Subject: Robots for our shelf tables

Hello,

We rent out warehouse equipment and want to add a low-profile shelf-lifting robot: it drives under a loaded table, lifts it and carries it to the picker. We would take 1,500 a year. They change hands every few months, get knocked about, and are loaded onto vans by people who have never seen one before.

Our tables are 1.2 m square with a leg at each corner, 950 mm clear between legs both ways, and a flat underside 280 mm above the floor. Table and goods weigh up to 1,000 kg. Their centre of mass may be 1 m above the floor and 150 mm off the middle. The feet must come at least 25 mm off the floor within 3 seconds.

The robots find their way by codes on the floor, 1,350 mm apart, and by a code in the middle of each table's underside. A robot must turn on the spot within one grid cell. The aisles are one table wide, so the table has to keep its heading meanwhile. At the picking station the table itself is turned a quarter turn, within 3 seconds.

We need 1.5 m/s empty and 1 m/s loaded, for 8 hours between charges. Our chargers and service supplies are 48 V. The halls are dry, with level concrete floors that have humps and hollows of up to 10 mm in a metre and joints with lips of up to 5 mm. People walk in the same aisles, so the robot must satisfy ISO 3691-4.

A robot should weigh no more than 220 kg. Our crews must be able to hoist one that has no power, and to change its battery in the hall without lifting the robot.

Regards,
Fleet purchasing

## Design

**What the table leaves me**

The table sets the envelope: 280 mm of height and 950 mm between legs. I settle on 250 mm lowered and 832 mm over the bumpers. The length is 1,166 mm, and with the drive axle in the middle the corners sweep a circle of 1,218 mm, inside the 1,350 mm cell. The legs' inner corners stand 672 mm from the centre and the robot reaches 609 mm, so it can turn under a raised table.

Turning table and robot together is the simple way, but a 1.2 m square table sweeps 1.7 m. The deck must therefore turn on the body. Codes are read above and below, so the middle stays open: two cameras stand back to back on a bridge, one looking through a 60 mm hole in the floor plate, the other up through the deck's turning bearing.

**Keeping grip on a bad floor**

Two driven wheels steer by their difference, and four swivel casters carry the rest. Fixed wheels would lose grip in a hollow. Springs fail too: to use the peak drive force at a friction of 0.6 they must press each wheel down with 0.96/0.6 = 1.6 kN. Together that is 3.2 kN, and the empty robot weighs only 2.4 kN.

So each drive wheel shares a rocker with a front caster, on a pivot 210 mm ahead of the axle. With a centred load the two drive wheels take 30% of the weight and each caster 17.5%. Loaded, a tyre carries 0.3 × 12.2/2 = 1.8 kN and grips with 1.1 kN. A load 150 mm off centre can leave only about 0.6 kN, too near the 0.56 kN that each spring brake asks to rely on. The rocker swings 2.5 degrees each way, which lets the drive wheel stand 300 mm × 0.044 = 13 mm off the line through the casters.

The worst pivot sees about 7 kN, with the load off towards that corner and the brakes on. Its caster then takes 3.8 kN, against a rating of 500 kg.

Each wheel has a 750 W servo of 2.39 N m and a 20:1 hub reducer: 2.39 × 20 × 0.9 = 43 N m, or 0.48 kN at the 180 mm tyre. At 3,600 rpm that is 1.7 m/s. The reducer's own taper bearings carry the wheel.

**Lifting a tonne in 150 mm of height**

Load, deck, ring and frame come to about 10.6 kN. Between floor plate and lift plate I have 149 mm. A scissor with 400 mm arms, starting with its pins 100 mm apart in height, needs 10.6/0.26 = 41 kN of push.

I use four bell cranks on two 35 mm cross shafts, joined by tie rods. Their 60 mm levers swing 30 degrees each way, which gives exactly 60 mm of stroke. With the levers level the shafts need 10.6 × 60 = 640 N m together. Driving a shaft directly would ask all of that from the gearbox. Instead a 37.5 mm crank pushes a connecting rod against an 80 mm upright: 640/0.078 = 8.2 kN in the rod and 308 N m at the crank. The servo and its 200:1 gearbox give 400 N m.

The crank sweeps 165 degrees at 90 degrees a second, so the stroke takes 1.8 s and slows by itself at both ends. The table is met halfway, though, where the lift is fastest, so the servo has to ease off there.

With the load off towards one corner, a link carries 9.81 × 0.78 × 0.68 + 0.2 = 5.4 kN. It stands 93.5 mm outside the shaft's bearing, which alone bends the shaft to 5,400 × 93.5/4,200 = 120 MPa. Heat-treated 42CrMo4 yields at 750 MPa, but rod force, torque and fatigue have still to be added. Spherical bearings allow for welded webs that are not quite in line. Two guide posts take sway and the deck's turning reaction.

**Turning the deck round a window**

A centre pivot would block the upward camera, so the deck rides on a slewing ring with a 300 mm bore. A 400 W servo, a 35:1 right-angle reducer and a 21-tooth pinion on 147 teeth give 1.27 × 245 × 0.84 = 261 N m. A tonne spread over 1.2 m square has 240 kg m², or 263 when it lies 150 mm off centre. At that torque a quarter turn takes 2 × √(1.57 × 263/261) = 2.5 s before friction. No cable enters the deck, so it can turn without end.

The deck is aluminium, 20 mm thick round the ring, 15 mm over it and 10 mm at the rim, under a 3 mm rubber mat. If a table bears only near its ends, I estimate 3 mm of sag, still to be tested.

**Making 1,500 a year**

The chassis and lift frame are mostly laser-cut S355, bent where needed and welded. Welding moves things, so the webs get their bearing seats beforehand and are welded on mandrels through them. The lift plate's ring seat is milled afterwards.

The rockers twist from wheel to caster and suit sand-cast ductile iron with drafted faces. Bell cranks, 6,000 a year with the forked one, are drop-forged, then bored and broached. Pins are turned, induction-hardened and ground.

Shells, covers, panels and guard are injection-moulded, mostly with 3 to 4 mm walls, and fixed by screws so that a knocked one can be replaced. The bumpers are foam, moulded round a contact strip.

Motors, reducers, ring, casters, drives, battery, scanner and safety controller are bought.

**Cables, building and service**

Looms run along the floor plate and pass under an arch in the cross member. The turn motor's cables flex in one 200 mm loop between two screwed clips.

The chassis is welded and coated first. Then come the lift gearmotor, the linkage with its shafts slid through, the rockers, the end panels and electronics, the lift frame, the shells and covers, the hoisting sockets, the deck, and last the surround in its window. Each guide post has 1.5 mm of float each way, finds its bush, and is then tightened.

The front cover comes off while the deck is still down; 7 mm high, it passes between scanner and deck with 227 − 212 − 7 = 8 mm to spare. With the deck then up and straight, the battery comes out to the right over the shell with 13 mm to spare. Only the motor's brake would hold the deck over the crew's hands, so a 20 mm steel prop from the robot's box is first screwed upright into the floor plate, left of the battery. The deck stands 264 mm above that plate and the prop 256 mm, so the deck can drop 8 mm at most. Its M12 thread is only 6 mm long, so that at 256 + 6 = 262 mm it can be stood up under the deck. Deck and frame would put 10.6 − 9.8 = 0.8 kN on it. The window surround lifts out to bare the fuses and a 48 V service inlet. Four common M10 eye bolts hoist the robot. Their thread is 17 mm long and the deck over the ring 15 mm thick, which would leave 17 − 15 = 2 mm in the ring. So four steel sockets, screwed into the ring by M16 studs, bring an M10 thread up to the deck's face.

**Check against the brief**

- Fit under the table: met, 250 mm under 280 and 832 mm between 950.
- Turning in one cell: met, 1,218 mm. The table can keep its heading.
- Codes: to be tested, as drift over 1,350 mm must leave the next code in the floor camera's view through its 60 mm hole.
- Feet off the floor: to be tested. It is 30 mm by calculation and 27 with the estimated sag, but a load off centre also tilts the table and lowers one foot further. Time: met by calculation, 1.8 s at full speed, which leaves 1.2 s for easing off at the table.
- Quarter turn: met by calculation. 3 s takes 263 × 4 × 1.57/3² = 184 N m, which leaves 77 for friction.
- 1,000 kg, 150 mm off centre and 1 m high: the lift motor has 400 N m for 308, but the shafts aren't proven. The rear casters should stay down under braking to about 170 mm; to be tested.
- Speed: met loaded, 1.2 m/s. Empty, 1.5 m/s takes 3,180 rpm and the motor is rated at 3,000, so its torque there on a low battery has to be confirmed.
- Humps and hollows: met along the robot, 13 mm. Missed across it: the chassis still stands on four points (two pivots, two rear casters), so a twisted floor unloads one of them. The rear casters must share a beam pivoted in its middle, with stops near its ends, or a high load off centre could tip the robot as it pulls away. Such a load leaves the light drive tyre (4.0 − 2.5) × 180/390 × 0.6 = 0.4 kN of grip, under the 0.56 kN its brake asks, so the beam's room, the side stability and the longer stop have to be worked out.
- 5 mm lips: missed from rest. Two loaded front casters need 2 × 2.13 × 0.553 = 2.4 kN and the drives peak at 1.9 kN. Rolling, it should cross, so the controller must back a stalled robot off for a run-up, whose length has to be tested.
- 8 hours: to be tested. 48 V × 40 Ah allows 240 W on average.
- 48 V supply: met at the service inlet. The pack charges to 54.6 V; whether the chargers do is for the buyer to say. Dry halls: met, with painted, plated or blackened steel.
- ISO 3691-4: missed when backing with a table, otherwise to be tested. A loaded stop from 1.2 m/s takes 0.94 m of braking while both drive tyres grip. There is one scanner, so the robot backs at only 0.08 m/s and relies on its bumper. A carried table reaches 600 mm from the middle and the bumper 583, so a rear scanner must be added.
- 220 kg: missed. My sum is about 242 kg, with 61 in the chassis. A question to the buyer: would 250 kg, changes included, suit vans and hoists?
- Hoisting without power: met, with all 17 mm of a common M10 eye bolt's thread in a steel socket. Two of the four carry 2 × 170 = 340 kg at 45 degrees.
- Knocks and newcomers: to be tested. The hoist plugs look like those over the deck screws and must be marked.
- Battery change without lifting the robot: met, but the deck must be up. With a flat pack that takes the service supply. The prop that guards the crew's hands travels loose, so it needs a holder in the robot. While it is being set, only the brake holds the deck. That hazard stays open until the deck has a catch of its own.
- 1,500 a year: six a working day suits these processes; the assembly time has to be worked out.

One weakness remains for a rental fleet. If a robot goes flat under a table, the service inlet is covered, and the brake release needs power too. The table has to come off first, so rescue under a table is missed. The service inlet must therefore move to the rear panel, within reach under a table. Its room beside display and stop button, and its lead from the fuse board, have to be worked out.

The model below has no caster beam, rear inlet, rear scanner, deck catch or prop holder yet. All must be in it before release. Of the loose deck prop it shows only the tapped hole.

design.py (build123d, millimetres) builds the pieces and their assembly, and ends with product, the parts list, where each made piece names the folder of its shop programs. Its other words: bodies: what moves as one, the first standing still; joins: how the copies of a body hold; joints: a tree, each at 0 in the pose drawn; stops: copies that meet at the end of a range; loops: pins that close a linkage; couples: gears, screws, belts and cables; rolls: how it runs on the floor; order: each copy with the way it comes from, and how far; show: about six seconds of the product at work; along: threaded on before the wire is fixed; carries: the load of its use; yearly: how many are made in a year; spec: the ratings, loads, sizes and flows of such a product; drives: what moves each axis; tools: tool points with their payload; harnesses: wires and cables with their ends, holds and runs, cut to length. Part 1 of 4:

FILE: design.py
"""Low-profile table-lifting warehouse robot, 1,000 kg. The rear points to +x, the drive axle lies at x = 0."""
import math
from functools import cache

from build123d import *


# Plan outlines: half length, half width, end radius, corner radius
BODY = (568, 405, 760, 130)
CROWN = (554, *BODY[1:])  # the top bevel is wider at the ends
NOSE = (572, *BODY[1:])  # the bumpers stand further out at the ends
DECK = (526, 384, 900, 190)

# Shells and covers. An "inset" is measured outward from the body's outline.
WALL = 3
DRAFT = 1
SILL_Z = 53
SHELL_Z = 54
TOP_Z = 166
LEDGE_Z = TOP_Z - WALL
POST_TOP = LEDGE_Z - WALL
SHELL_OUTSIDE = ((4, SHELL_Z), (3.5, 78), (0, 87), (-1.5, 157), (-15, TOP_Z, CROWN))  # inset, height
SHELL_WALL = 4
SHELL_INSIDE = ((4 - SHELL_WALL, SHELL_Z - 1), (3.5 - SHELL_WALL, 77.3), (-SHELL_WALL, 86.3), (-1.5 - SHELL_WALL, 154.5),
                (-13, POST_TOP, CROWN), (-40, POST_TOP + 0.45, CROWN))
COVER_INSET = -18
LEDGE_INSET = -38
SEAM = 0.4
BROW, BROW_RUN = ((-24, 112), (-8, 119), (1, 143)), 22  # bevel over the end panel; it runs out in a point past each end
TAB_Z, TAB_HALF, TAB_FLANK, TAB_BEVEL = 87, 72, 36, 0.4  # white tab round the end window
CREST, CREST_HALF, CREST_FOOT = 4.5, 62, 92  # the tab rises through the top bevel
WINDOW = (88, 42)
WINDOW_Z = 128
PANE = (66, 32, 2)
TONGUE_HALF, TONGUE_INSET = 115, -21  # the front cover runs out under the scanner
SCANNER_X = 498
WELL = (337, 216)  # screw wells of the front cover
REAR_POST = (447, 200)  # flush screws of the rear cover
SHELL_SCREW_INSET = -30
SHELL_SCREW_X, SHELL_SCREW_Y = 171, 100
MAGNET, MAGNET_X, MAGNET_CUP, MAGNET_HOLE = (6, 3), SHELL_SCREW_X + 14, (9, 2.5), 12

# End panels
PANEL_INSET = -18
PANEL_HALF = 302
PANEL_TOP = 122
CONTROL_Z = 86
STOP_Y, STOP_WELL, STOP_HOLE = 230, 52, 22.3  # IEC 60947-5-1 panel hole
BUTTONS = [(y, z) for y in (-210, -246) for z in (72, 100)]
BUTTON_WELL, BUTTON_HOLE = 21, 16.2
RANGER_Y, RANGER = 287, (20, 34)
DISPLAY_Y, DISPLAY = -200, (94, 50)
SEAT_DEPTH = 3
SILL_SCREW_INSET = -26
PANEL_SCREW_Y = (-264, -128, 128, 264)

# Lights, bumpers, skirts
LIGHT_X, LIGHT_TOP = 250, 75
LENS_SCREW_X, LENS_SCREW_ANGLE = 300, 52
FLOOR_Z = 27
SKIRT_X, SKIRT_Y, SKIRT_T, SKIRT_TOE = (90, 278), 412, 4, (11, 16)
HOOP, HOOP_WALL, HOOP_CORNER, HOOP_FLAT, HOOP_INSET = 20, 2, 3, 30, -14
BUMPER_INSET = 11
SHELF_INSET = -6  # the floor plate runs out under the bumper
STRIP, STRIP_Z, STRIP_SKIN, STRIP_LEAD_Y = (4, 5), 45, 3.5, 140

# Wheels and arches
AXLE_Z = 90
WHEEL_D, WHEEL_WIDTH, WHEEL_Y = 180, 50, 360
RIM_D, HUB_D, RIM_CIRCLE, RIM_SCREWS = 154, 120, 138, 12
DISC_D, DISC_DEPTH, DISC_CIRCLE = 125, 8, 46
MARKER, MARKER_AT = (40, 19), 55
ARCH_R, ARCH_BORE, ARCH_Y = 116, 101, (355, 410)
ARCH_SCREWS = ((125, 385), (137, 385))

# Guard and deck
GUARD, GUARD_X, GUARD_CORNER = (668, 704), 80, 16
GUARD_Z, GUARD_TOP, COLLAR_TOP = 110, 210, 221
GUARD_SCREWS = [(x, y) for x in (-200, 200) for y in (-262, 262)]
SOCKET_X, SOCKET_Z, SOCKET_D = 80, 180, 27  # a blanked 22 mm panel hole in each side of the guard
GUARD_NOTCH = 53  # round the hub; at full lift it is still behind the arch
DECK_Z, DECK_T, MAT_T = 237, 10, 3
BELLY, BELLY_T, DECK_PILOT = (840, 600), 10, 424  # the thick middle of the deck, and its recess for the ring
DECK_WINDOW, DECK_CIRCLE, RING_SCREWS = 270, 400, 12
HOIST_FLATS, HOIST_STUD, HOIST_TAP, HOIST_ROOM = 19, (16, 12, 1.5), 13, 23  # sockets for M10 eye bolts; their holes in the ring end above its race
LABEL, LABEL_X, LABEL_T, LABEL_PITCH, LABEL_RIVET = (76, 110), -403, 0.5, (60, 94), (2.5, 5)
FUNNEL, FUNNEL_LIP, FUNNEL_FOOT, APERTURE, SURROUND_TOP, SURROUND_STEP = 130, 8, 98, 72, 241, (236, 0.8)
SURROUND_SCREW_X, TONGUE_WIDTH = 43, 16  # in the funnel's floor, on two tongues of the lift plate

# Chassis
FLOOR_T = 6
BED_Z = FLOOR_Z + FLOOR_T
WEB_Y, WEB_T, WEB_TOP, WEB_LOW = 190, 10, 176, 58
WELD_GAP = (70, 2)  # the seam to the floor plate stops under each seat of a web
CASTER_X, CASTER_Y, CASTER_HEIGHT, CASTER_PITCH = 390, 272, 98, 52
CASTER_D, CASTER_TRAIL, CASTER_ROOM = 80, 22, 143
TOWER_WIDTH, TOWER_T, TOWER_LEG = 76, 8, 75
POST_T, POST_REACH, SIDE_POST_WIDTH, END_POST_WIDTH = 4, 18, 36, 24
OUTRIGGER, OUTRIGGER_X = (6, 170, 40), 157
MEMBER_X, MEMBER_T, MEMBER_TOP, MEMBER_ARCH, MEMBER_LOW, SLOT_PLAY = -235, 8, 140, (360, 72), 50, 0.7
GUSSET_X, GUSSET_TOP = -76, 124
STOP_PLATE_T, RIVET_NUT = 3, (6, 4, 10)
PROP_AT = (-280, -275)  # M12: the loose deck prop, 20 x 256 and 6 of thread, is screwed in here before the battery comes out
MAST_X, MAST_T, MAST_WIDTH, MAST_TOP = 524, 4, 64, 142
BAR_X, BAR_TOP, BAR_WIDTH, BAR_T, BAR_LEG = (-134, 270), 125, 30, 4, 27

# Suspension. Each rocker carries a drive wheel and a front caster: the drive wheels take 30% of any load, each caster 17.5%.
# The brakes give 0.9 m/s2 at most, laden: the rear casters stay down with the load's centre 1 m high and 170 ahead of the middle.
PIVOT_X, PIVOT_Z, LUG_R = -210, 69, 21
ROCKER_Y, ROCKER_T, ROCKER_ARM, ROCKER_RING, ROCKER_EYE = 327, 24, 20, 67, 23
PIVOT_Y, ROCKER_HUB, LUG_GAP, LUG_T, LUG_SPACER_X = 335, 38, 42, 8, PIVOT_X + 26
ROCKER_SWING = 2.5  # 9 mm at the wheel and 8 at the caster: the foot or crest of a 6% ramp
KEEPER_AT, KEEPER_STEM, KEEPER_HEAD = (PIVOT_X + 16, PIVOT_Z - 10), (12, 3.2), (20, 3)
NECK_D, NECK_LENGTH, REDUCER_CIRCLE, HUB_FLANGE = 100, 27, 116, 6
PAD_GRIP = 12
TAIL_X, TAIL_Z, TAIL_T, TAIL_HOLE = 128, 53, 16, 22
DROOP_PAD = (36, 16.5, 5)
HEXAGON, HEXAGON_BLANK, HEXAGON_HEIGHT = 17, 20, 7  # a socket holds each post by it while its screw is tightened

# Servo motors: frame, length with brake, pilot, screw circle, screw, shaft, shaft length
SERVO_750 = (80, 150, 70, 90, 5, 19, 35)
SERVO_400 = (60, 125, 50, 70, 4, 14, 30)
MOTOR_FLANGE, MOTOR_KEYS = 8, {14: 5, 19: 6}  # DIN 6885 key widths by shaft
ENCODER, ENCODER_CIRCLE, ENCODER_SHAFT, TANG = (38, 18), 46, (8, 12), (3, 6)  # on the tail of each wheel motor
WHEEL_RATIO, LIFT_RATIO, TURN_RATIO = 20, 200, 35

# Lift
STROKE = 60
SHAFT_X, SHAFT_Z, SHAFT_D, SHAFT_FIT = (-134, 246), 85, 35, 0.05
LEVER, LEVER_SWING, UPRIGHT = 60, 30, 80
CRANK_X, CRANK_Z, CRANK_R, ROD_LENGTH = 116, 97, 37.5, 143
CRANK_CIRCLE, GEARBOX_CIRCLE, GEARBOX_PILOT, GEARBOX_LENGTH = 50, 104, 86, 160
LINK_X, LINK_LENGTH, LINK_WAIST = (-190, 190), 60, 24
PIN_D, PIN_FIT, EYE_R, BUSH_D, BUSH_FLANGE = 20, 0.04, 19, 23, 1.5
LINK_T, ARM_T, BELL_HUB, GAP = 15, 20, 44, 2
CRANK_PIN_SEAT, CRANK_PIN_RECESS = 25, (30, 2.5)
PRESS, BUSH_PRESS = 0.05, 0.07  # interference in reamed and in bored seats
CRANK_Y = 214  # middle planes, from the web outward
ROD_Y = CRANK_Y + ARM_T / 2 + GAP + LINK_T / 2
TIE_Y = ROD_Y + GAP + LINK_T
BELL_Y = TIE_Y + LINK_T / 2 + GAP + ARM_T / 2
LINK_Y = BELL_Y + ARM_T / 2 + GAP + LINK_T / 2
RAIL_T = 12
RAIL_Y = LINK_Y + LINK_T / 2 + GAP + RAIL_T / 2
KEY, KEY_FLOOR = (40, 10, 8), 12.5  # DIN 6885 B, two in each hub: 100 MPa at 320 N m
KEY_Y = BELL_Y + (BELL_HUB - KEY[0]) / 2
BEARING_D, BEARING_OUTER, BEARING_INNER, BEARING_BALL, BEARING_PRESS = 55, 20, 25, 47, 0.04  # ISO 12240-1 GE 35
HOUSING_D, HOUSING_FLANGE, HOUSING_CIRCLE, HOUSING_LENGTH, HOUSING_T = 65, 92, 78, 23, 6
BEARING_Y = WEB_Y + WEB_T + HOUSING_T - BEARING_OUTER / 2
HUB_GAP = BELL_Y - BELL_HUB / 2 - BEARING_Y - BEARING_INNER / 2
SHIMS = (45, SHAFT_D + 0.1, 3)  # DIN 988; each pack is made up to 0 to 6 on the chassis, for 0.1 to 0.4 of end play at the circlips
SHAFT_SPACER = (42, 36, HUB_GAP - SHIMS[2])
PLATE_Z, PLATE_T, FRAME_HALF = 182, 15, 222
PLATE_TOP = PLATE_Z + PLATE_T
RIB_X, RIB_T, RIB_HALF, RIB_DEPTH = 140, 12, 184, 30
GUIDE_D, GUIDE_FIT, GUIDE_BORE, GUIDE_BUSH, GUIDE_SINK, COLUMN_D, COLUMN_BORE, COLUMN_TOP = 25, 0.1, 28, 20, 6, 44, 34, 178
COLUMN_FLAT, COLUMN_HOLE, COLUMN_SPIGOT, COLUMN_NECK = 21, 40, (39.4, 4), (38, 44)
GUIDE_FLOAT, GUIDE_WASHER = 1.5, (30, 10.5, 2.5)  # each post finds its bush within this much, each way, before it is tightened
GUIDES = ((316, COLUMN_FLAT - WEB_Y), (-205, WEB_Y - COLUMN_FLAT))
# Both ends of the stroke are soft, so that a crank which overruns passes its dead centre, 1 mm further on
REST_PAD, REST_PAD_X, PAD_CORNER, BUFFER = (40, WEB_T, PLATE_Z - WEB_TOP), 165, 3, (32, GUIDE_D - 1, 4)

# Deck turn
MODULE, RING_TEETH, PINION_TEETH, TOOTH_WIDTH, BACKLASH = 3, 147, 21, 20, 0.2
RING_BORE, RING_RACE, RING_CIRCLE, RING_FIT = 300, 366, 330, 0.06
RING_Z, TEETH_Z, RING_TOP, RING_SEAT = 195, 200, 232, 372
PINION_ANGLE = 32
PINION_R = MODULE * (RING_TEETH + PINION_TEETH) / 2
PINION_AT = (PINION_R * math.cos(math.radians(PINION_ANGLE)), PINION_R * math.sin(math.radians(PINION_ANGLE)))
ANGLE_BOX, ANGLE_REACH, ANGLE_PILOT, ANGLE_CIRCLE, PINION_BORE = 74, 85, 50, 84, 22
HOME_AT = (280, -25)
PINION_KEY, PINION_KEY_FLOOR, END_WASHER = (18, 6, 6), 7.5, (32, 4)  # DIN 6885 B

# Blind tapped holes: thread, drilled depth, threaded depth, pitch
POST_TAP = (10, 28, 23, 1.5)

# Electrics: sizes and middles
# The pack's 13 x 8 cells of size 21700 take 293 x 180 x 76, its electronics 70 more in length. With the deck raised it comes out sideways, with 13 to spare.
BATTERY, BATTERY_AT, LOOM_REBATE = (198, 372, 108), (-358, 0), (38, 26)
DRIVE, DRIVES_AT = (68, 140, 40), ((-190, -25), (334, 100))
RESISTOR, RESISTOR_AT = (66, 28, 24), (212, 146)
SAFETY_MODULE, SAFETY_AT = (56, 22, 44), (6, 72)  # on the control board
COMPUTER, COMPUTER_AT = (88, 120, 44), (443, -76)
CONTROL_BOARD, CONTROL_AT = (96, 176), (438, 92)
FUSE_BOARD, FUSE_AT = (162, 100), (-32, 104)
CHARGER, CHARGER_AT = (36, 64, 26), (-80, -2)
BOARD_T, BOARD_CORNER, SPACER, HEAT_PLATE_T = 1.6, 3, 10, 3
BRIDGE_LEG, BRIDGE_FOOT, BRIDGE_HEIGHT, BRIDGE_T = 42, 60, 70, 3
CAMERA_Z, END_CAMERA_HOLES = 122, (-20, 20)
SMA = 6.35  # 1/4-36 aerial thread

# Every cable that flexes ends its loop at a screwed hold
CLIP_BORE, CLIP_WIDTH, CLIP_EYE = 12, 12, (0, 14, 8.5)  # the turn motor's two clips
STANDOFF, STANDOFF_AT = (8, 30, 8), (284, -50)  # across flats, length, stud
CABLE_POST, CABLE_POST_AT, CLIP_Z = (6, 25, 135), (379, 60), 160
SADDLES = {"left motor": (BAR_X[0], -68, BAR_TOP, 0, 12.5), "right motor": (BAR_X[0], 18, BAR_TOP, 0, 12.5), "home switch": (BAR_X[1], 72, BAR_TOP, 90, 3.2),
           "left encoder": (74, -28, BED_Z, 55, 5), "right encoder": (78, 8, BED_Z, -50, 5)}  # x, y, height of the seat, heading, diameter of the bundle

BASE = (Align.CENTER, Align.CENTER, Align.MIN)
HANG = (Align.CENTER, Align.CENTER, Align.MAX)
CUT = Mode.SUBTRACT
SLOPE = math.tan(math.radians(DRAFT))
FAR = 700


# ---------------------------------------------------------------- outlines and features that several pieces share
def polar(radius, angle, centre=(0, 0)):
    return centre[0] + radius * math.cos(math.radians(angle)), centre[1] + radius * math.sin(math.radians(angle))


def circle_of(diameter, count, start=0, centre=(0, 0)):
    return [polar(diameter / 2, start + 360 * k / count, centre) for k in range(count)]


def corners_of(size, centre=(0, 0)):
    return [(centre[0] + a * size[0] / 2, centre[1] + b * size[1] / 2) for a in (-1, 1) for b in (-1, 1)]


def corner(plan=BODY):
    """The centre of the corner arc, and the angle at which it meets the end arc."""
    half_length, half_width, end_r, corner_r = plan
    angle = math.degrees(math.asin((half_width - corner_r) / (end_r - corner_r)))
    return polar(end_r - corner_r, angle, (half_length - end_r, 0)), angle


def end_x(inset, y, plan=BODY):
    return plan[0] - plan[2] + math.sqrt((plan[2] + inset) ** 2 - y * y)


def end_angle(inset, y):
    return math.degrees(math.asin(y / (BODY[2] + inset)))


def end_path(inset, start=0, plan=BODY):
    """One end of the outline, from x = start on the -y side round to the +y side."""
    centre, angle = corner(plan)
    radius, side = plan[3] + inset, plan[1] + inset
    (mx, my), (jx, jy) = polar(radius, (90 + angle) / 2, centre), polar(radius, angle, centre)
    return [Edge.make_line((start, -side), (centre[0], -side)),
            Edge.make_three_point_arc((centre[0], -side), (mx, -my), (jx, -jy)),
            Edge.make_three_point_arc((jx, -jy), (plan[0] + inset, 0), (jx, jy)),
            Edge.make_three_point_arc((jx, jy), (mx, my), (centre[0], side)),
            Edge.make_line((centre[0], side), (start, side))]


def outline(inset=0, plan=BODY):
    half = end_path(inset, -corner(plan)[0][0], plan)[:4]
    return Wire(half + [edge.rotate(Axis.Z, 180) for edge in half])


@cache
def band(*rows):
    """The body's outline lofted through rows of (inset, height), or (inset, height, plan)."""
    return Solid.make_loft([Pos(0, 0, z) * outline(inset, *plan) for inset, z, *plan in rows], ruled=True)


def crown(*rows):
    return band(*[(*row, CROWN) for row in rows])


def block(x0, x1, y0, y1, z0, z1):
    return Solid.make_box(x1 - x0, y1 - y0, z1 - z0, Plane((x0, y0, z0)))


def prism(points, way):
    return Solid.extrude(Face(Wire.make_polygon(points)), way)


def turned(profile):
    """A profile of (radius, z) revolved about z."""
    return Solid.revolve(Face(Wire.make_polygon([(r, 0, z) for r, z in profile])), 360, Axis.Z)


def solid_of(profile):
    return turned([(0, profile[0][1]), *profile, (0, profile[-1][1])])


def frustum(plane, size, length, slope=SLOPE, radius=2):
    """A rounded rectangle on the plane that narrows along the plane's normal."""
    wires = []
    for z in (0, length):
        face = Face.make_rect(size[0] - 2 * slope * z, size[1] - 2 * slope * z)
        wires.append(plane.offset(z) * face.fillet_2d(radius, face.vertices()).outer_wire())
    return Solid.make_loft(wires, ruled=True)


def facing(x, y, z, way=1):
    """A plane square to x, its own x across the robot."""
    return Plane((x, y, z), (0, way, 0), (way, 0, 0))


def holes(points, diameter, z0=-FAR, z1=FAR):
    with Locations(*[(x, y, z0) for x, y in points]):
        Cylinder(diameter / 2, z1 - z0, align=BASE, mode=CUT)


CLEARANCE = {3: 3.4, 4: 4.5, 5: 5.5, 6: 6.6, 8: 9, 10: 11}  # ISO 273
COUNTERSINK = 2.3  # times the thread, for ISO 10642 heads


def countersunk(points, thread, top, depth):
    """Countersunk holes from the face at z = top; a negative depth goes upward."""
    bore, rim = CLEARANCE[thread] / 2, COUNTERSINK * thread / 2
    with Locations(*[(x, y, top) for x, y in points]):
        add(turned([(0, -depth), (bore, -depth), (bore, math.copysign(rim - bore, -depth)), (rim, 0), (0, 0)]), mode=CUT)


def cross_hole(start, way, diameter, depth):
    add(Solid.make_cylinder(diameter / 2, depth, Plane(start, z_dir=way)), mode=CUT)


# ---------------------------------------------------------------- skin
RECESS_X = end_x(PANEL_INSET, PANEL_HALF)
TIP = 6  # the white band ends in a point over each light
SHELL_SCREWS = [(x, s * y) for s in (1, -1) for x, y in ((SHELL_SCREW_X, BODY[1] + SHELL_SCREW_INSET), (end_x(SHELL_SCREW_INSET, SHELL_SCREW_Y, CROWN), SHELL_SCREW_Y))]
MAGNETS = [(MAGNET_X, s * (BODY[1] + SHELL_SCREW_INSET)) for s in (1, -1)]
REAR_SCREWS = [(REAR_POST[0], s * REAR_POST[1]) for s in (-1, 1)]
PANEL_SCREWS = [(end_x(SILL_SCREW_INSET, y), y) for y in PANEL_SCREW_Y]
LENS_SCREWS = [(LENS_SCREW_X, BODY[1] + SILL_SCREW_INSET), polar(BODY[3] + SILL_SCREW_INSET, LENS_SCREW_ANGLE, corner()[0])]
BEZEL_X = BODY[0] - 1.5


def recess(grow):
    """The bevelled recess round an end panel, larger by grow."""
    face_x, flank, sections = BODY[0] + PANEL_INSET, math.radians(TAB_FLANK), []
    for x in (face_x - 30, face_x + 25):
        shrink = (x - face_x) * TAB_BEVEL + grow * math.hypot(1, TAB_BEVEL)
        low, half = TAB_Z + shrink, TAB_HALF - shrink * math.tan(flank / 2)
        wide = half + (TOP_Z - low) / math.tan(flank)
        sections.append(Wire.make_polygon([(x, -half, low), (x, half, low), (x, wide, TOP_Z), (x, -wide, TOP_Z)]))
    x, rise = RECESS_X - grow, 0.7 * grow
    knee, top = BROW[1][1] + rise + 0.5, BROW[2][1] + rise - 1
    side = [(x + TIP, 0), (FAR, 0), (FAR, top), (x - BROW_RUN - grow, top), (x, knee - 1.1 * grow), (x, TAB_Z - 2), (x + TIP, LIGHT_TOP + 2)]
    with BuildPart() as room:
        add(prism([(a, -FAR, z) for a, z in side], (0, 2 * FAR, 0)))
        add(band(*[(inset - 0.8 * grow, z + rise) for inset, z in BROW]), mode=CUT)
        add(Solid.make_loft(sections, ruled=True), mode=CUT)
    return room.part


def crest(knee, rim):
    """Over the tab, raises the knee of the bevel between two rows."""
    flanks = prism([(0, s * y, z) for s, y, z in ((-1, CREST_FOOT, knee[1]), (1, CREST_FOOT, knee[1]), (1, CREST_HALF, knee[1] + 2 * CREST), (-1, CREST_HALF, knee[1] + 2 * CREST))], (FAR, 0, 0))
    return band(knee, (knee[0] - 0.1, knee[1] + CREST), rim) & flanks


def arch_wire(radius, y, foot=0):
    return Wire([Edge.make_line((radius, y, foot), (radius, y, AXLE_Z)),
                 Edge.make_three_point_arc((radius, y, AXLE_Z), (0, y, AXLE_Z + radius), (-radius, y, AXLE_Z)),
                 Edge.make_line((-radius, y, AXLE_Z), (-radius, y, foot)),
                 Edge.make_line((-radius, y, foot), (radius, y, foot))])


def arch_body(*rows):
    """A round-topped body over the axle, through rows of (radius, y)."""
    return Solid.make_loft([arch_wire(radius, y) for radius, y in rows], ruled=True)


def shell(front):
    with BuildPart() as part:
        add(band(*SHELL_OUTSIDE) & block(ARCH_R / 2, FAR, -FAR, FAR, 0, FAR))
        add(crest(*SHELL_OUTSIDE[3:]))
        add(recess(0), mode=CUT)
        add(band(*SHELL_INSIDE) - recess(SHELL_WALL), mode=CUT)
        add(crest(*SHELL_INSIDE[3:5]), mode=CUT)
        add(band((PANEL_INSET + SEAM, 0), (PANEL_INSET + SEAM, WINDOW_Z + 10)), mode=CUT)
        add(crown((LEDGE_INSET, POST_TOP - 1), (LEDGE_INSET, TOP_Z)), mode=CUT)
        add(crown((COVER_INSET, LEDGE_Z), (COVER_INSET + 0.1, TOP_Z + 1)), mode=CUT)
        add(arch_body((ARCH_R + SEAM, -FAR), (ARCH_R + SEAM, FAR)), mode=CUT)
        add(prism([(x, -FAR, z) for x, z in ((LIGHT_X - 1, SILL_Z), (FAR, SILL_Z), (FAR, LIGHT_TOP + SEAM), (LIGHT_X - SEAM, LIGHT_TOP + SEAM))], (0, 2 * FAR, 0)), mode=CUT)
        add(frustum(facing(BODY[0] - 10, 0, WINDOW_Z), WINDOW, 20, 0, 4), mode=CUT)
        with Locations(*[(x + 6, y, POST_TOP) for x, y in SHELL_SCREWS]):
            Box(24, 11, 1, align=BASE)  # seats on the posts
        countersunk(SHELL_SCREWS, 4, LEDGE_Z, WALL + 1)
        holes(MAGNETS, MAGNET_HOLE, POST_TOP - 1)
        if front:
            add(block(RECESS_X, FAR, -TONGUE_HALF, TONGUE_HALF, LEDGE_Z, FAR), mode=CUT)
            holes([(SCANNER_X, 0)], 90, POST_TOP - 1)
    return part.part


def make_front_shell():
    return shell(True)


def make_rear_shell():
    return shell(False)


def top_cover(front):
    """A fixed guard: it lies in the shell's rebate under two screws, and magnets keep its wings down."""
    notch = GUARD[0] / 2 + (-GUARD_X if front else GUARD_X) + 2.5
    edge = COVER_INSET - SEAM
    with BuildPart() as part:
        add(crown((edge, LEDGE_Z), (edge, TOP_Z)) & block(math.sqrt((ARCH_R + SEAM) ** 2 - (LEDGE_Z - AXLE_Z) ** 2), FAR, -FAR, FAR, 0, FAR))
        with BuildSketch():
            RectangleRounded(2 * notch, GUARD[1] + 5, GUARD_CORNER + 2.5)
        extrude(amount=FAR, mode=CUT)
        for y in (-250, -185, -125, -60, 60, 125, 185, 250):  # ribs
            start, end = notch + 4, end_x(LEDGE_INSET - 20, y, CROWN)
            add(frustum(Plane(((start + end) / 2, y, LEDGE_Z), (1, 0, 0), (0, 0, -1)), (end - start, 1.8), 3, radius=0.5))
        with Locations(*[(x, y, LEDGE_Z) for x, y in MAGNETS]):
            bore, rim, depth = MAGNET[0] / 2, MAGNET_CUP[0] / 2, MAGNET_CUP[1]
            add(turned([(bore, 0), (bore + 0.05, -depth), (rim - 0.1, -depth), (rim, 0)]))
        if front:
            add(band((TONGUE_INSET, LEDGE_Z), (TONGUE_INSET, TOP_Z - 0.8), (TONGUE_INSET - 0.8, TOP_Z)) & block(RECESS_X, FAR, SEAM - TONGUE_HALF, TONGUE_HALF - SEAM, 0, FAR))
            with Locations((SCANNER_X, 0, TOP_Z)):
                add(turned([(0, 0), (44, 0), (44, -3), (41.5, -7), (0, -7)]))
                add(turned([(0, 0), (43, 0), (39.5, -5), (39.4, -7), (0, -7)]), mode=CUT)
            with Locations(*[(WELL[0], s * WELL[1], POST_TOP) for s in (1, -1)]):
                Cone(9.5, 10, WALL, align=BASE)
                add(turned([(0, 0), (2.75, 0), (2.75, 2.5), (7.5, 2.5), (8, 2 * WALL), (0, 2 * WALL)]), mode=CUT)
        else:
            with Locations(*[(x, y, POST_TOP) for x, y in REAR_SCREWS]):
                Cone(5, 5.5, WALL, align=BASE)
            countersunk(REAR_SCREWS, 4, TOP_Z, 2 * WALL)
    return part.part


def make_front_cover():
    return top_cover(True)


def make_rear_cover():
    return top_cover(False)


def well_floor(y, diameter):
    """The x of the flat floor of a button's well."""
    return end_x(PANEL_INSET, abs(y) + diameter / 2) - 1


def seat(y):
    """The flat floor under a display or a range window, parallel to the panel there."""
    turn = end_angle(PANEL_INSET - SEAT_DEPTH, y)
    return Plane((end_x(PANEL_INSET - SEAT_DEPTH, y), y, CONTROL_Z), (*polar(1, turn + 90), 0), (*polar(1, turn), 0))


def seat_pocket(y, size, grow, sink):
    """Opens along x, the way the mould draws."""
    floor = seat(y)
    across = (size[0] * floor.z_dir.X + 2 * grow, size[1] + 2 * grow)
    return frustum(facing(floor.origin.X - 25, y, CONTROL_Z), across, 50, -SLOPE, max(grow, 1)) & floor.offset(-sink) * block(-FAR, FAR, -FAR, FAR, 0, FAR)


def panel_features(front):
    wells = [(STOP_Y, CONTROL_Z, STOP_WELL, STOP_HOLE)] + [(y, z, BUTTON_WELL, BUTTON_HOLE) for y, z in BUTTONS if front]
    return wells, [(s * RANGER_Y, RANGER) for s in (1, -1)] if front else [(DISPLAY_Y, DISPLAY)]


def panel_body(front, depth, z0, z1):
    """All that lies more than depth behind the panel's face."""
    wells, seats = panel_features(front)
    with BuildPart() as part:
        with Locations((BODY[0] - BODY[2], 0, z0)):
            Cylinder(BODY[2] + PANEL_INSET - depth, z1 - z0, align=BASE, rotation=(0, 0, 180))
        for y, z, diameter, _ in wells:
            add(Solid.make_cone(diameter / 2 - 1 + depth, diameter / 2 + 1.5 + depth, 40, facing(well_floor(y, diameter) - depth, y, z)), mode=CUT)
        for y, size in seats:
            add(seat_pocket(y, size, 1.2 + 0.8 * depth, depth), mode=CUT)
    return part.part


def end_panel(front):
    wells, seats = panel_features(front)
    root, tip = BODY[2] + PANEL_INSET - WALL, BODY[2] + HOOP_INSET - HOOP + 2
    with BuildPart() as part:
        add(panel_body(front, 0, SILL_Z, PANEL_TOP))
        add(panel_body(front, WALL, 0, FAR), mode=CUT)
        with Locations((BODY[0] - BODY[2], 0, SILL_Z)):
            add(turned([(root + 1, 0), (root, 0), (tip, 0.12), (tip, 2.42), (root + 1, 2.55)]), rotation=(0, 0, 180))  # foot
        add(block(0, FAR, -PANEL_HALF - 5, PANEL_HALF + 5, 0, FAR), mode=Mode.INTERSECT)
        add(block(0, FAR, -50, 50, WINDOW_Z - 24, FAR), mode=CUT)  # the camera looks through here
        add(block(0, well_floor(STOP_Y, STOP_WELL) - WALL + 0.3, STOP_Y - 21, STOP_Y + STOP_WELL / 2 + 1, 0, SILL_Z + WALL), mode=CUT)  # room for the stop plate
        for x, y in PANEL_SCREWS:
            with BuildSketch(Plane((x - 12, y, SILL_Z))):
                SlotCenterToCenter(24, CLEARANCE[4])
            extrude(amount=2.5, mode=CUT)
        for y, z, diameter, hole in wells:
            cross_hole((well_floor(y, diameter) + 1, y, z), (-1, 0, 0), hole, WALL + 2)
        for y, size in seats:
            add(seat_pocket(y, size, -3, WALL + 1), mode=CUT)
    return part.part


def make_front_panel():
    return end_panel(True)


def make_rear_panel():
    return end_panel(False)


def make_window_bezel():
    """Its face lies at z = 0 and looks down."""
    with BuildPart() as part:
        add(frustum(Plane.XY, (WINDOW[0] - 0.06, WINDOW[1] - 0.06), 7, SLOPE / 2, 4.3))
        add(frustum(Plane.XY.offset(2.5), (WINDOW[0] - 5, WINDOW[1] - 5), 5, -SLOPE), mode=CUT)
        add(frustum(Plane.XY, (PANE[0] - 6, PANE[1] - 6), 2.5, 0.8, 3), mode=CUT)
    return part.part


def lens_span(side, start, end, lean):
    edge = side * (PANEL_HALF + 5 + SEAM)
    return prism([(start, edge, SILL_Z), (end, edge, SILL_Z), (end + lean, edge, LIGHT_TOP), (start, edge, LIGHT_TOP)], (0, side * FAR, 0))


TAPE_WALL = ((-8, SILL_Z + 2.5), (-8.2, SILL_Z + 17))  # the LED tape sticks to this wall
TAPE_END = 462


def light_lens(side):
    with BuildPart() as part:
        add(band((3.8, SILL_Z), (3.4, LIGHT_TOP)) & lens_span(side, LIGHT_X, RECESS_X + TIP, -0.4))
        add(band((0.8, SILL_Z + 2.5), (1.2, LIGHT_TOP)) & lens_span(side, 0, RECESS_X + TIP - WALL, 0.4), mode=CUT)
        add((band(*TAPE_WALL) - band((-10.2, TAPE_WALL[0][1]), (-10, TAPE_WALL[1][1]))) & block(LIGHT_X, TAPE_END - 12, *sorted((0, side * FAR)), 0, FAR))
        add(band((SILL_SCREW_INSET - 6, 0), (SILL_SCREW_INSET - 6, LIGHT_TOP)), mode=CUT)
        holes([(x, side * y) for x, y in LENS_SCREWS], CLEARANCE[4])
    return part.part


def make_left_lens():
    return light_lens(1)


def make_right_lens():
    return light_lens(-1)


def round_the_end(section, start, path=None):
    """Sweeps a section of (inset, height) round one end of the body."""
    return Solid.sweep(Plane((start, -BODY[1], 0), (0, -1, 0), (-1, 0, 0)) * section, path or Wire(end_path(0, start)))


STRIP_INSET = BUMPER_INSET - STRIP_SKIN - STRIP[0] / 2
STRIP_LEAD = (end_x(HOOP_INSET, STRIP_LEAD_Y) - HOOP - 3, STRIP_LEAD_Y, STRIP_Z)
BUMPER_START = SKIRT_X[1] + SEAM


def round_the_nose(section):
    return round_the_end(section, BUMPER_START, Wire(end_path(0, BUMPER_START, NOSE)))


def make_bumper():
    """A soft nose over a lower lip, bonded into the channel of floor plate, hoop and lenses. The contact strip is foamed in just under the nose's skin.
    The nose leads the hard body by 15 (12 at the corners). Backing, the laden robot stops in 10: 2.5 to trip, 4 in 50 ms, 3.6 on the brakes alone."""
    with BuildSketch() as section:
        with BuildLine():
            Polyline((3, SILL_Z), (HOOP_INSET - HOOP / 2, SILL_Z), (HOOP_INSET - HOOP / 2, FLOOR_Z), (3, FLOOR_Z))
            ThreePointArc((3, FLOOR_Z), (6.5, FLOOR_Z + 4), (3, FLOOR_Z + 8))
            Line((3, FLOOR_Z + 8), (3, SILL_Z - 16))
            ThreePointArc((3, SILL_Z - 16), (BUMPER_INSET, STRIP_Z), (3, SILL_Z))
        make_face()
    with BuildPart() as part:
        add(round_the_nose(section.face()))
        for inset, top in ((HOOP_INSET, SILL_Z), (SHELF_INSET, BED_Z)):
            extrude(Face(outline(inset)), top, dir=(0, 0, 1), mode=CUT)
        add(make_contact_strip(), mode=CUT)
    return part.part


def arch_rows(depth):
    return (ARCH_R - depth, ARCH_Y[0] - depth), (ARCH_R - 0.8 - depth, ARCH_Y[1] - 4 - 0.6 * depth), (ARCH_R - 8 - 0.3 * depth, ARCH_Y[1] - depth)


def arch_span(side):
    """One side of the seam at the crown."""
    return prism([(side * x, y, SILL_Z) for x, y in ((0.8, ARCH_Y[0] - 5), (FAR, ARCH_Y[0] - 5), (FAR, ARCH_Y[1]), (1.5, ARCH_Y[1]))], (0, 0, FAR))


def arch_half(side):
    (_, y), (x, _) = ARCH_SCREWS
    with BuildPart() as part:
        add(arch_body(*arch_rows(0)) & arch_span(side))
        heel = prism([(side * (ARCH_R - a), ARCH_Y[1] - b, SILL_Z) for a, b in ((1, 4.5), (1.1, 0.1), (8.5, 0.1))], (0, 0, FAR))
        add(heel & prism([(-FAR, ARCH_Y[1] - b, z) for b, z in ((5, 0), (0, 0), (0, SHELL_OUTSIDE[1][1]), (5, SHELL_OUTSIDE[2][1]))], (2 * FAR, 0, 0)))  # the shell's flare runs on into the arch
        add(arch_body(*arch_rows(WALL)), mode=CUT)
        add(arch_body((ARCH_BORE, 0), (ARCH_BORE, FAR)), mode=CUT)
        foot = [(side * (ARCH_R - 2), y + a, SILL_Z + z) for a, z in ((-7, 0), (7, 0), (7, 2.42), (-7, 2.57))]
        add(prism(foot, (side * (x + 9 - ARCH_R), 0, 0)))
        holes([(side * a, b) for a, b in ARCH_SCREWS], CLEARANCE[4])
    return part.part


def make_left_arch():
    return arch_half(1)


def make_right_arch():
    return arch_half(-1)


def gear_room(gap, z):
    """The outline round ring gear and pinion."""
    big, small = MODULE * (RING_TEETH + 2) / 2 + gap, MODULE * (PINION_TEETH + 2) / 2 + gap
    spread = math.degrees(math.acos((big - small) / PINION_R))
    a, b = (polar(big, PINION_ANGLE + s * spread) for s in (1, -1))
    c, d = (polar(small, PINION_ANGLE + s * spread, PINION_AT) for s in (-1, 1))
    return Pos(0, 0, z) * Wire([Edge.make_three_point_arc(a, polar(big, PINION_ANGLE + 180), b), Edge.make_line(b, c),
                                Edge.make_three_point_arc(c, polar(small, PINION_ANGLE, PINION_AT), d), Edge.make_line(d, a)])


def collar(*rows):
    return Solid.make_loft([gear_room(gap, z) for gap, z in rows], ruled=True)


def guard_body(depth):
    with BuildPart() as part:
        add(frustum(Plane((GUARD_X, 0, GUARD_Z)), (GUARD[0] - 2 * depth, GUARD[1] - 2 * depth), GUARD_TOP - GUARD_Z - depth, radius=GUARD_CORNER - depth))
        fillet(part.edges().group_by(Axis.Z)[-1], 6 - depth)
    return part.part


def make_guard():
    """Hood over the lift frame; its collar keeps fingers from the gears."""
    with BuildPart() as part:
        add(guard_body(0))
        add(guard_body(WALL), mode=CUT)
        add(collar((8, GUARD_TOP), (7.6, COLLAR_TOP)))
        add(collar((5.4, GUARD_TOP - WALL), (5, COLLAR_TOP)), mode=CUT)
        with Locations(*[(x, y, PLATE_TOP) for x, y in GUARD_SCREWS]):
            Cone(9, 10, GUARD_TOP - WALL - PLATE_TOP, align=BASE)
            add(turned([(0, 0), (2.75, 0), (2.75, WALL), (6.5, WALL), (7.5, GUARD_TOP - PLATE_TOP), (0, GUARD_TOP - PLATE_TOP)]), mode=CUT)
        with BuildSketch(Plane.XZ):
            with Locations((0, AXLE_Z)):
                Circle(GUARD_NOTCH)
            with Locations((SOCKET_X, SOCKET_Z)):
                Circle(STOP_HOLE / 2)
        extrude(amount=FAR, both=True, mode=CUT)
        holes([HOME_AT], 15)  # for the home switch
    return part.part


LABEL_RIVETS = corners_of(LABEL_PITCH, (LABEL_X, 0))
MAT_PLUG = (26, 2)
HOIST_HOLES = [point for k, point in enumerate(circle_of(DECK_CIRCLE, RING_SCREWS)) if k % 6 in (2, 4)]
DECK_SCREWS = [point for point in circle_of(DECK_CIRCLE, RING_SCREWS) if point not in HOIST_HOLES]


def make_deck():
    with BuildPart() as part:
        extrude(Face(outline(0, DECK)), DECK_T, dir=(0, 0, 1))
        with BuildSketch():
            SlotOverall(*BELLY)
        extrude(amount=-BELLY_T)
        holes([(0, 0)], DECK_PILOT, z1=RING_TOP - DECK_Z)
        holes([(0, 0)], DECK_WINDOW)
        countersunk(DECK_SCREWS, 10, DECK_T, DECK_T + BELLY_T)
        holes(HOIST_HOLES, HOIST_ROOM)
        holes([HOME_AT], 6)  # M6 for the home mark
        holes(LABEL_RIVETS, LABEL_RIVET[0])
    return part.part


def make_mat():
    with BuildPart() as part:
        with BuildSketch():
            add(Face(outline(-0.5, DECK)))
            Circle(DECK_WINDOW / 2 + 1, mode=CUT)
            with Locations((LABEL_X, 0)):
                RectangleRounded(*LABEL, 3, mode=CUT)
            with PolarLocations(DECK_CIRCLE / 2, RING_SCREWS):
                Circle(MAT_PLUG[0] / 2 + 0.2, mode=CUT)  # deck screws and eye bolts pass these
        extrude(amount=MAT_T)
    return part.part


def make_rating_plate():
    with BuildPart() as part:
        with BuildSketch():
            RectangleRounded(LABEL[0] - 6, LABEL[1] - 6, 3)
        extrude(amount=LABEL_T)
        holes(corners_of(LABEL_PITCH), LABEL_RIVET[0] + 0.3)
    return part.part


def funnel(depth):
    """An upright lip, then the slope down to the camera."""
    height, neck, wires = SURROUND_TOP - PLATE_TOP, FUNNEL - 2 * SLOPE * FUNNEL_LIP, []
    slope = (neck - FUNNEL_FOOT) / 2 / (height - FUNNEL_LIP)
    for side, z in ((FUNNEL + 2 * depth, height), (neck + 2 * depth, height - FUNNEL_LIP - depth / 3), (FUNNEL_FOOT + 2 * depth * math.hypot(1, slope), 0)):
        face = Face.make_rect(side, side, Plane.XY.offset(z))
        wires.append(face.fillet_2d(6 + depth, face.vertices()).outer_wire())
    return Solid.make_loft(wires, ruled=True)


SURROUND_R, SURROUND_SCREWS = DECK_WINDOW / 2 - 2, circle_of(2 * SURROUND_SCREW_X, 2)


def make_window_surround():
    """Stands on the lift plate inside the slewing ring; the upward camera looks through its funnel. It lifts out through the deck's window, and bares the fuses."""
    height, middle, step = SURROUND_TOP - PLATE_TOP, SURROUND_STEP[0] / 2, SURROUND_STEP[1]
    with BuildPart() as part:
        add(solid_of([(SURROUND_R, 0), (SURROUND_R, WALL), (SURROUND_R - 0.8, height - step), (middle + step, height - step), (middle, height)]))
        add(solid_of([(SURROUND_R - WALL, 0), (SURROUND_R - 0.8 - WALL, height - WALL)]) - funnel(WALL), mode=CUT)
        add(funnel(0) & block(-FAR, FAR, -FAR, FAR, WALL, FAR), mode=CUT)
        add(frustum(Plane.XY, (APERTURE, APERTURE), WALL, -SLOPE, 6), mode=CUT)
        holes(SURROUND_SCREWS, CLEARANCE[4])
    return part.part


GROOVES, GROOVE_WIDTH, GROOVE_DEPTH = (8, 37), 5, 2  # with a knurl between them they key the tread
RIM_TREAD = [(RIM_D / 2, 0), *[(RIM_D / 2 - a, z + b) for z in GROOVES for a, b in ((0, 0), (GROOVE_DEPTH, 0), (GROOVE_DEPTH, GROOVE_WIDTH), (0, GROOVE_WIDTH))], (RIM_D / 2, WHEEL_WIDTH)]


def make_tyre():
    """Urethane rubber, 93 Shore A, cured in a press onto the primed rim."""
    with BuildPart() as part:
        Cylinder(WHEEL_D / 2, WHEEL_WIDTH, align=BASE)
        fillet(part.edges().filter_by(GeomType.CIRCLE), 4)
        add(solid_of(RIM_TREAD), mode=CUT)
    return part.part


RIM_SEAT = WHEEL_WIDTH - DISC_DEPTH
RIM_BORE = [(DISC_D / 2 + 0.5, WHEEL_WIDTH), (DISC_D / 2 + 0.5, RIM_SEAT - 0.5), (HUB_D / 2, RIM_SEAT - 0.5), (HUB_D / 2, 1), (HUB_D / 2 + 1, 0)]
RIM_GRIP = 44


def make_rim():
    with BuildPart() as part:
        add(turned(RIM_TREAD + RIM_BORE))
        holes(circle_of(RIM_CIRCLE, RIM_SCREWS, 15), CLEARANCE[5])
        holes(circle_of(RIM_CIRCLE, RIM_SCREWS, 15), 9, RIM_GRIP)
    return part.part


def make_wheel_disc():
    """The marker's side is +y."""
    radius = DISC_D / 2
    with BuildPart() as part:
        add(turned([(radius - 2.5, 0), (radius, 0), (radius - 0.2, DISC_DEPTH - 1), (radius - 1.2, DISC_DEPTH), (0, DISC_DEPTH), (0, DISC_DEPTH - 2.5), (radius - 2.7, DISC_DEPTH - 2.5)]))
        with Locations(*circle_of(DISC_CIRCLE, 3, 90)):
            Cone(6, 6.3, DISC_DEPTH - 2.5, align=BASE)
            add(turned([(0, 0), (2.25, 0), (2.25, 2.5), (4, 2.5), (4.2, DISC_DEPTH), (0, DISC_DEPTH)]), mode=CUT)
        holes([(0, 0)], 3)
    return part.part


# Bent pieces: middle line in (x, z), thickness, inside radius, width along y
SKIRT_FOLD = ([(-40, -SKIRT_T / 2), (-SKIRT_T / 2, -SKIRT_T / 2), (-SKIRT_T / 2, FLOOR_Z - SILL_Z)], SKIRT_T, 4, SKIRT_X[1] - SKIRT_X[0])
TOWER_FOLD = ([(WEB_Y + WEB_T - CASTER_Y, TOWER_T / 2), (TOWER_LEG, TOWER_T / 2), (TOWER_LEG, BED_Z - CASTER_HEIGHT)], TOWER_T, 15, TOWER_WIDTH)
POST_ARM, POST_FOOT = [(-8, -POST_T / 2), (POST_REACH, -POST_T / 2)], BED_Z + POST_T / 2 - POST_TOP
SIDE_POST_FOLD = ([*POST_ARM, (POST_REACH, SILL_Z - POST_TOP)], POST_T, 4, SIDE_POST_WIDTH)
END_POST_FOLD = ([*POST_ARM, (POST_REACH, POST_FOOT), (2, POST_FOOT)], POST_T, 4, END_POST_WIDTH)
MAST_LEG = MAST_X + MAST_T / 2 - SCANNER_X
MAST_FOLD = ([(-26, -MAST_T / 2), (MAST_LEG, -MAST_T / 2), (MAST_LEG, BED_Z - MAST_TOP)], MAST_T, 4, MAST_WIDTH)
BRIDGE_HALF = [(BRIDGE_LEG, BRIDGE_HEIGHT - BRIDGE_T / 2), (BRIDGE_LEG, BRIDGE_T / 2), (BRIDGE_FOOT, BRIDGE_T / 2)]
BRIDGE_FOLD = ([(-x, z) for x, z in reversed(BRIDGE_HALF)] + BRIDGE_HALF, BRIDGE_T, 3, 64)
BAR_FOLD = ([(-BAR_LEG, BAR_T / 2), (0, BAR_T / 2), (0, 2 * WEB_Y - BAR_T / 2), (-BAR_LEG, 2 * WEB_Y - BAR_T / 2)], BAR_T, 4, BAR_WIDTH)


CASTERS = corners_of((2 * CASTER_X, 2 * CASTER_Y))
CASTER_HOLES = corners_of((CASTER_PITCH, CASTER_PITCH))
SKIRT_MIDDLE = sum(SKIRT_X) / 2
SKIRT_HOLES = [(y - SKIRT_Y, SKIRT_MIDDLE - x) for x, y in ARCH_SCREWS]
SCANNER_HOLES = [(0, -20), (0, 20), (-18, 0)]
CODE_CAMERA_HOLES = corners_of((28, 50))
BRIDGE_SCREWS = corners_of((2 * BRIDGE_FOOT - 14, 40))
BATTERY_SCREWS = corners_of((140, 2 * WEB_Y + WEB_T), BATTERY_AT)
BATTERY_TAP = (5, 16, 12, 0.8)
RESISTOR_SCREWS = corners_of((RESISTOR[0] - 30, RESISTOR[1] + 10), RESISTOR_AT)
DRIVE_SCREWS = [corners_of((DRIVE[0] - 20, DRIVE[1] + 10), at) for at in DRIVES_AT]
COMPUTER_SCREWS = corners_of((COMPUTER[0] - 20, COMPUTER[1] + 10), COMPUTER_AT)
CONTROL_SCREWS = corners_of((CONTROL_BOARD[0] - 10, CONTROL_BOARD[1] - 10), CONTROL_AT) + corners_of((CONTROL_BOARD[0] - 10, 0), CONTROL_AT)[::2]
FUSE_SCREWS = corners_of((FUSE_BOARD[0] - 10, FUSE_BOARD[1] - 10), FUSE_AT) + corners_of((0, FUSE_BOARD[1] - 10), FUSE_AT)[:2]
CHARGER_SCREWS = corners_of((0, CHARGER[1] + 16), CHARGER_AT)[:2]
STOP_POSTS = [(TAIL_X, s * ROCKER_Y) for s in (-1, 1)]
BAR_TAPS = [(-BAR_T / 2, 0, WEB_Y + y) for _, y, z, *_ in SADDLES.values() if z == BAR_TOP]
SADDLE_SCREWS = [(x, y) for x, y, z, *_ in SADDLES.values() if z == BED_Z]
FLOOR_TAPS = {3: CONTROL_SCREWS + FUSE_SCREWS, 4: BRIDGE_SCREWS + DRIVE_SCREWS[0] + DRIVE_SCREWS[1] + COMPUTER_SCREWS + CHARGER_SCREWS + RESISTOR_SCREWS + SADDLE_SCREWS, 12: [PROP_AT]}


def folded(fold):
    points, thickness, radius, width = fold
    with BuildLine() as line:
        FilletPolyline(*points, radius=radius + thickness / 2)
    with BuildPart() as part:
        with BuildSketch(Plane.XZ):
            add(Face(line.wire().offset_2d(thickness / 2)))
            for end, before in ((points[0], points[1]), (points[-1], points[-2])):
                with Locations(Location(end, math.degrees(math.atan2(end[1] - before[1], end[0] - before[0])))):
                    Rectangle(thickness, 2 * thickness, align=(Align.MIN, Align.CENTER), mode=CUT)
        extrude(amount=width / 2, both=True)
    return part.part


def make_floor_plate():
    with BuildPart() as part:
        with BuildSketch():
            add(Face(outline(SHELF_INSET)))
            Rectangle(2 * SKIRT_X[1], 2 * (SKIRT_Y - SKIRT_FOLD[1]))
            with Locations((0, -BODY[1]), (0, BODY[1])):
                RectangleRounded(2 * SKIRT_X[0], 2 * (BODY[1] - 306), 30, mode=CUT)
            with Locations(*CASTERS):
                Circle(CASTER_ROOM / 2, mode=CUT)
            RectangleRounded(60, 60, 8, mode=CUT)  # the floor camera looks through here
            with Locations(CHARGER_AT):
                RectangleRounded(CHARGER[0] + 1, CHARGER[1] + 1, 3, mode=CUT)
        extrude(amount=FLOOR_T)
        holes(GUIDES, COLUMN_HOLE)
        holes(STOP_POSTS, CLEARANCE[10])
        holes([(-SCANNER_X - x, y) for x, y in SCANNER_HOLES], 8)  # a key reaches the scanner's screws through these
        for thread, points in FLOOR_TAPS.items():
            holes(points, thread)
    return part.part

HOUSING_SCREWS = [p for x in SHAFT_X for p in circle_of(HOUSING_CIRCLE, 4, 45, (x, SHAFT_Z))]
GEARBOX_SCREWS = circle_of(GEARBOX_CIRCLE, 6, 0, (CRANK_X, CRANK_Z))
LIFT_SWITCHES = [polar(UPRIGHT, 90 + s * LEVER_SWING, (SHAFT_X[0], SHAFT_Z)) for s in (1, -1)]
WEB_SEATS = [((x, SHAFT_Z), HOUSING_D) for x in SHAFT_X] + [((CRANK_X, CRANK_Z), GEARBOX_PILOT)]


def make_web(stock=0):
    """One of the two girders that carry the lift; its y is the height over the floor."""
    # Its seats are finished in the loose plate, and two shouldered mandrels through them hold the pair in line while the chassis is welded
    end, tower = CASTER_X + TOWER_WIDTH / 2, CASTER_HEIGHT + TOWER_T
    nose = BATTERY_AT[0] - BATTERY[0] / 2 + 15
    with BuildPart() as part:
        with BuildSketch():
            Polygon((nose, BED_Z), (end, BED_Z), (end, tower), (395, tower), (325, WEB_TOP), (-215, WEB_TOP), (MEMBER_X + MEMBER_T, MEMBER_TOP), (MEMBER_X + MEMBER_T, WEB_LOW), (nose, WEB_LOW), align=None)
            RectangleRounded(100, 2 * (AXLE_Z + 53), 8, mode=CUT)  # the wheel motor swings in here
            with Locations(*[(x, BED_Z) for (x, _), _ in WEB_SEATS]):
                SlotOverall(WELD_GAP[0], 2 * WELD_GAP[1], mode=CUT)
        extrude(amount=WEB_T)
        for centre, diameter in WEB_SEATS:
            holes([centre], diameter - 2 * stock)
        holes(HOUSING_SCREWS, 5)
        holes(LIFT_SWITCHES, 12)
        countersunk(GEARBOX_SCREWS, 6, 0, -WEB_T)
        if not stock:
            with Locations(*[Plane((x, WEB_LOW, WEB_T / 2), z_dir=(0, 1, 0)) for x, _ in BATTERY_SCREWS[::2]]):
                add(drilled(*BATTERY_TAP), mode=CUT)
    return part.part


LUG_Y = PIVOT_Y - LUG_GAP / 2  # outer face of the pivot beam


def make_cross_member():
    """Ties the rockers' pivots to the webs; the looms pass under its arch. Its y is the height over the floor."""
    end, inner, outer = LUG_Y + LUG_GAP + LUG_T, WEB_Y - SLOT_PLAY, WEB_Y + WEB_T + SLOT_PLAY
    half = [(MEMBER_ARCH[0] / 2, MEMBER_ARCH[1]), (MEMBER_ARCH[0] / 2, BED_Z), (inner, BED_Z), (inner, WEB_LOW), (outer, WEB_LOW), (outer, BED_Z),
            (end, BED_Z), (end, MEMBER_LOW), (LUG_Y, MEMBER_LOW), (LUG_Y, PIVOT_Z + 10), (WEB_Y + WEB_T, MEMBER_TOP)]
    with BuildPart() as part:
        with BuildSketch() as sketch:
            Polygon(*half, *[(-y, z) for y, z in reversed(half)], align=None)
            fillet([v for v in sketch.vertices() if v.Y == MEMBER_ARCH[1]], 12)
        extrude(amount=MEMBER_T)
    return part.part


def make_gusset():
    """Ties the other end of a pivot beam to the web; its y is the height over the floor."""
    with BuildPart() as part:
        with BuildSketch():
            Polygon((WEB_Y + WEB_T, BED_Z), (LUG_Y, BED_Z), (LUG_Y, MEMBER_LOW + 8), (WEB_Y + 22, GUSSET_TOP), (WEB_Y + WEB_T, GUSSET_TOP), align=None)
        extrude(amount=MEMBER_T / 2, both=True)
    return part.part


HOOP_START = SKIRT_X[1] + 4
HOOP_HOLES = PANEL_SCREWS + [(x, s * y) for x, y in LENS_SCREWS for s in (1, -1)]


def hoop_bends():
    """Radius of the corners, radius and half angle of the bow; a straight for the bender's clamp lies between them."""
    (x, y), _ = corner()
    angle = 2 * math.atan((BODY[0] - BODY[3] - x) / (y + HOOP_FLAT))
    radius = BODY[3] + HOOP_INSET - HOOP / 2
    return radius, radius + (y - HOOP_FLAT * math.cos(angle)) / math.sin(angle), math.degrees(angle)


def make_hoop():
    """Square tube round each end; it carries bumper, lenses and panel."""
    (x, y), _ = corner()
    radius, bow, angle = hoop_bends()
    with BuildLine() as path:
        Line((HOOP_START, -y - radius), (x, -y - radius))
        turn = CenterArc((x, -y), radius, -90, 90 - angle)
        flat = PolarLine(turn @ 1, HOOP_FLAT, 90 - angle)
        mirror(about=Plane.XZ)
        JernArc(flat @ 1, flat % 1, bow, 2 * angle)
    with BuildSketch() as section:
        with Locations((HOOP_INSET - HOOP / 2, BED_Z + HOOP / 2)):
            RectangleRounded(HOOP, HOOP, HOOP_CORNER)
            RectangleRounded(HOOP - 2 * HOOP_WALL, HOOP - 2 * HOOP_WALL, HOOP_CORNER - HOOP_WALL, mode=CUT)
    with BuildPart() as part:
        add(round_the_end(section.face(), HOOP_START, Pos(0, 0, BED_Z + HOOP / 2) * Wire(path.edges().sort_by(Axis.Y))))
        holes(HOOP_HOLES, RIVET_NUT[0], SILL_Z - 2 * HOOP_WALL)
        cross_hole((FAR, STRIP_LEAD_Y, STRIP_Z), (-1, 0, 0), 8, FAR / 2)
    return part.part


def skirt(side):
    """Its toe follows the wheel."""
    end, foot = side * SKIRT_FOLD[3] / 2, FLOOR_Z - SILL_Z
    with BuildPart() as part:
        add(folded(SKIRT_FOLD))
        add(prism([(0, end, foot), (0, end + side * SKIRT_TOE[0], foot), (0, end, foot + SKIRT_TOE[1])], (-SKIRT_T, 0, 0)))
        holes([(x, side * y) for x, y in SKIRT_HOLES], 4)
    return part.part


def make_left_skirt():
    return skirt(1)


def make_right_skirt():
    return skirt(-1)


def make_caster_tower():
    with BuildPart() as part:
        add(folded(TOWER_FOLD))
        countersunk(CASTER_HOLES, 8, TOWER_T, TOWER_T)
    return part.part


def post(fold):
    with BuildPart() as part:
        add(folded(fold))
        holes([(0, 0)], 4)
    return part.part


def make_side_post():
    return post(SIDE_POST_FOLD)


def make_end_post():
    return post(END_POST_FOLD)


def make_scanner_mast():
    with BuildPart() as part:
        add(folded(MAST_FOLD))
        holes(SCANNER_HOLES, CLEARANCE[4])
        for y in END_CAMERA_HOLES:
            cross_hole((0, y, CAMERA_Z - MAST_TOP), (1, 0, 0), CLEARANCE[4], FAR)
    return part.part


def make_camera_mast():
    with BuildPart() as part:
        with BuildSketch() as sketch:
            Rectangle(MAST_WIDTH, MAST_TOP - BED_Z, align=(Align.CENTER, Align.MIN))
            fillet(sketch.vertices().group_by(Axis.Y)[-1], 6)
        extrude(amount=MAST_T)
        holes([(y, CAMERA_Z - BED_Z) for y in END_CAMERA_HOLES], CLEARANCE[4])
    return part.part


def make_cross_bar():
    """Carries cables over a cross shaft. It is welded by the tips of its legs, well above the webs' seats."""
    with BuildPart() as part:
        add(folded(BAR_FOLD))
        for point in BAR_TAPS:
            cross_hole(point, (1, 0, 0), 4, BAR_T)
    return part.part


def make_cable_post():
    """Carries the fixed clip of the turn motor's cables, at the height of half stroke."""
    with BuildPart() as part:
        Box(*CABLE_POST, align=BASE)
        cross_hole((CABLE_POST[0] / 2, 0, CLIP_Z - BED_Z), (-1, 0, 0), 5, CABLE_POST[0])
    return part.part


def make_outrigger():
    """Stiffens the floor plate beside the rocker's stop post. It only butts on the web, to keep the heat from the gearbox's seat."""
    with BuildPart() as part:
        Box(*OUTRIGGER, align=BASE)
    return part.part


def make_stop_plate():
    """Stands on the hoop behind the panel and takes the blow on a stop button."""
    with BuildPart() as part:
        with BuildSketch() as sketch:
            with Locations((STOP_WELL / 2, SILL_Z - CONTROL_Z)):
                Rectangle(46, 53, align=(Align.MAX, Align.MIN))
            fillet(sketch.vertices().group_by(Axis.Y)[-1], 6)
        extrude(amount=STOP_PLATE_T)
        holes([(0, 0)], STOP_HOLE + 1)
    return part.part
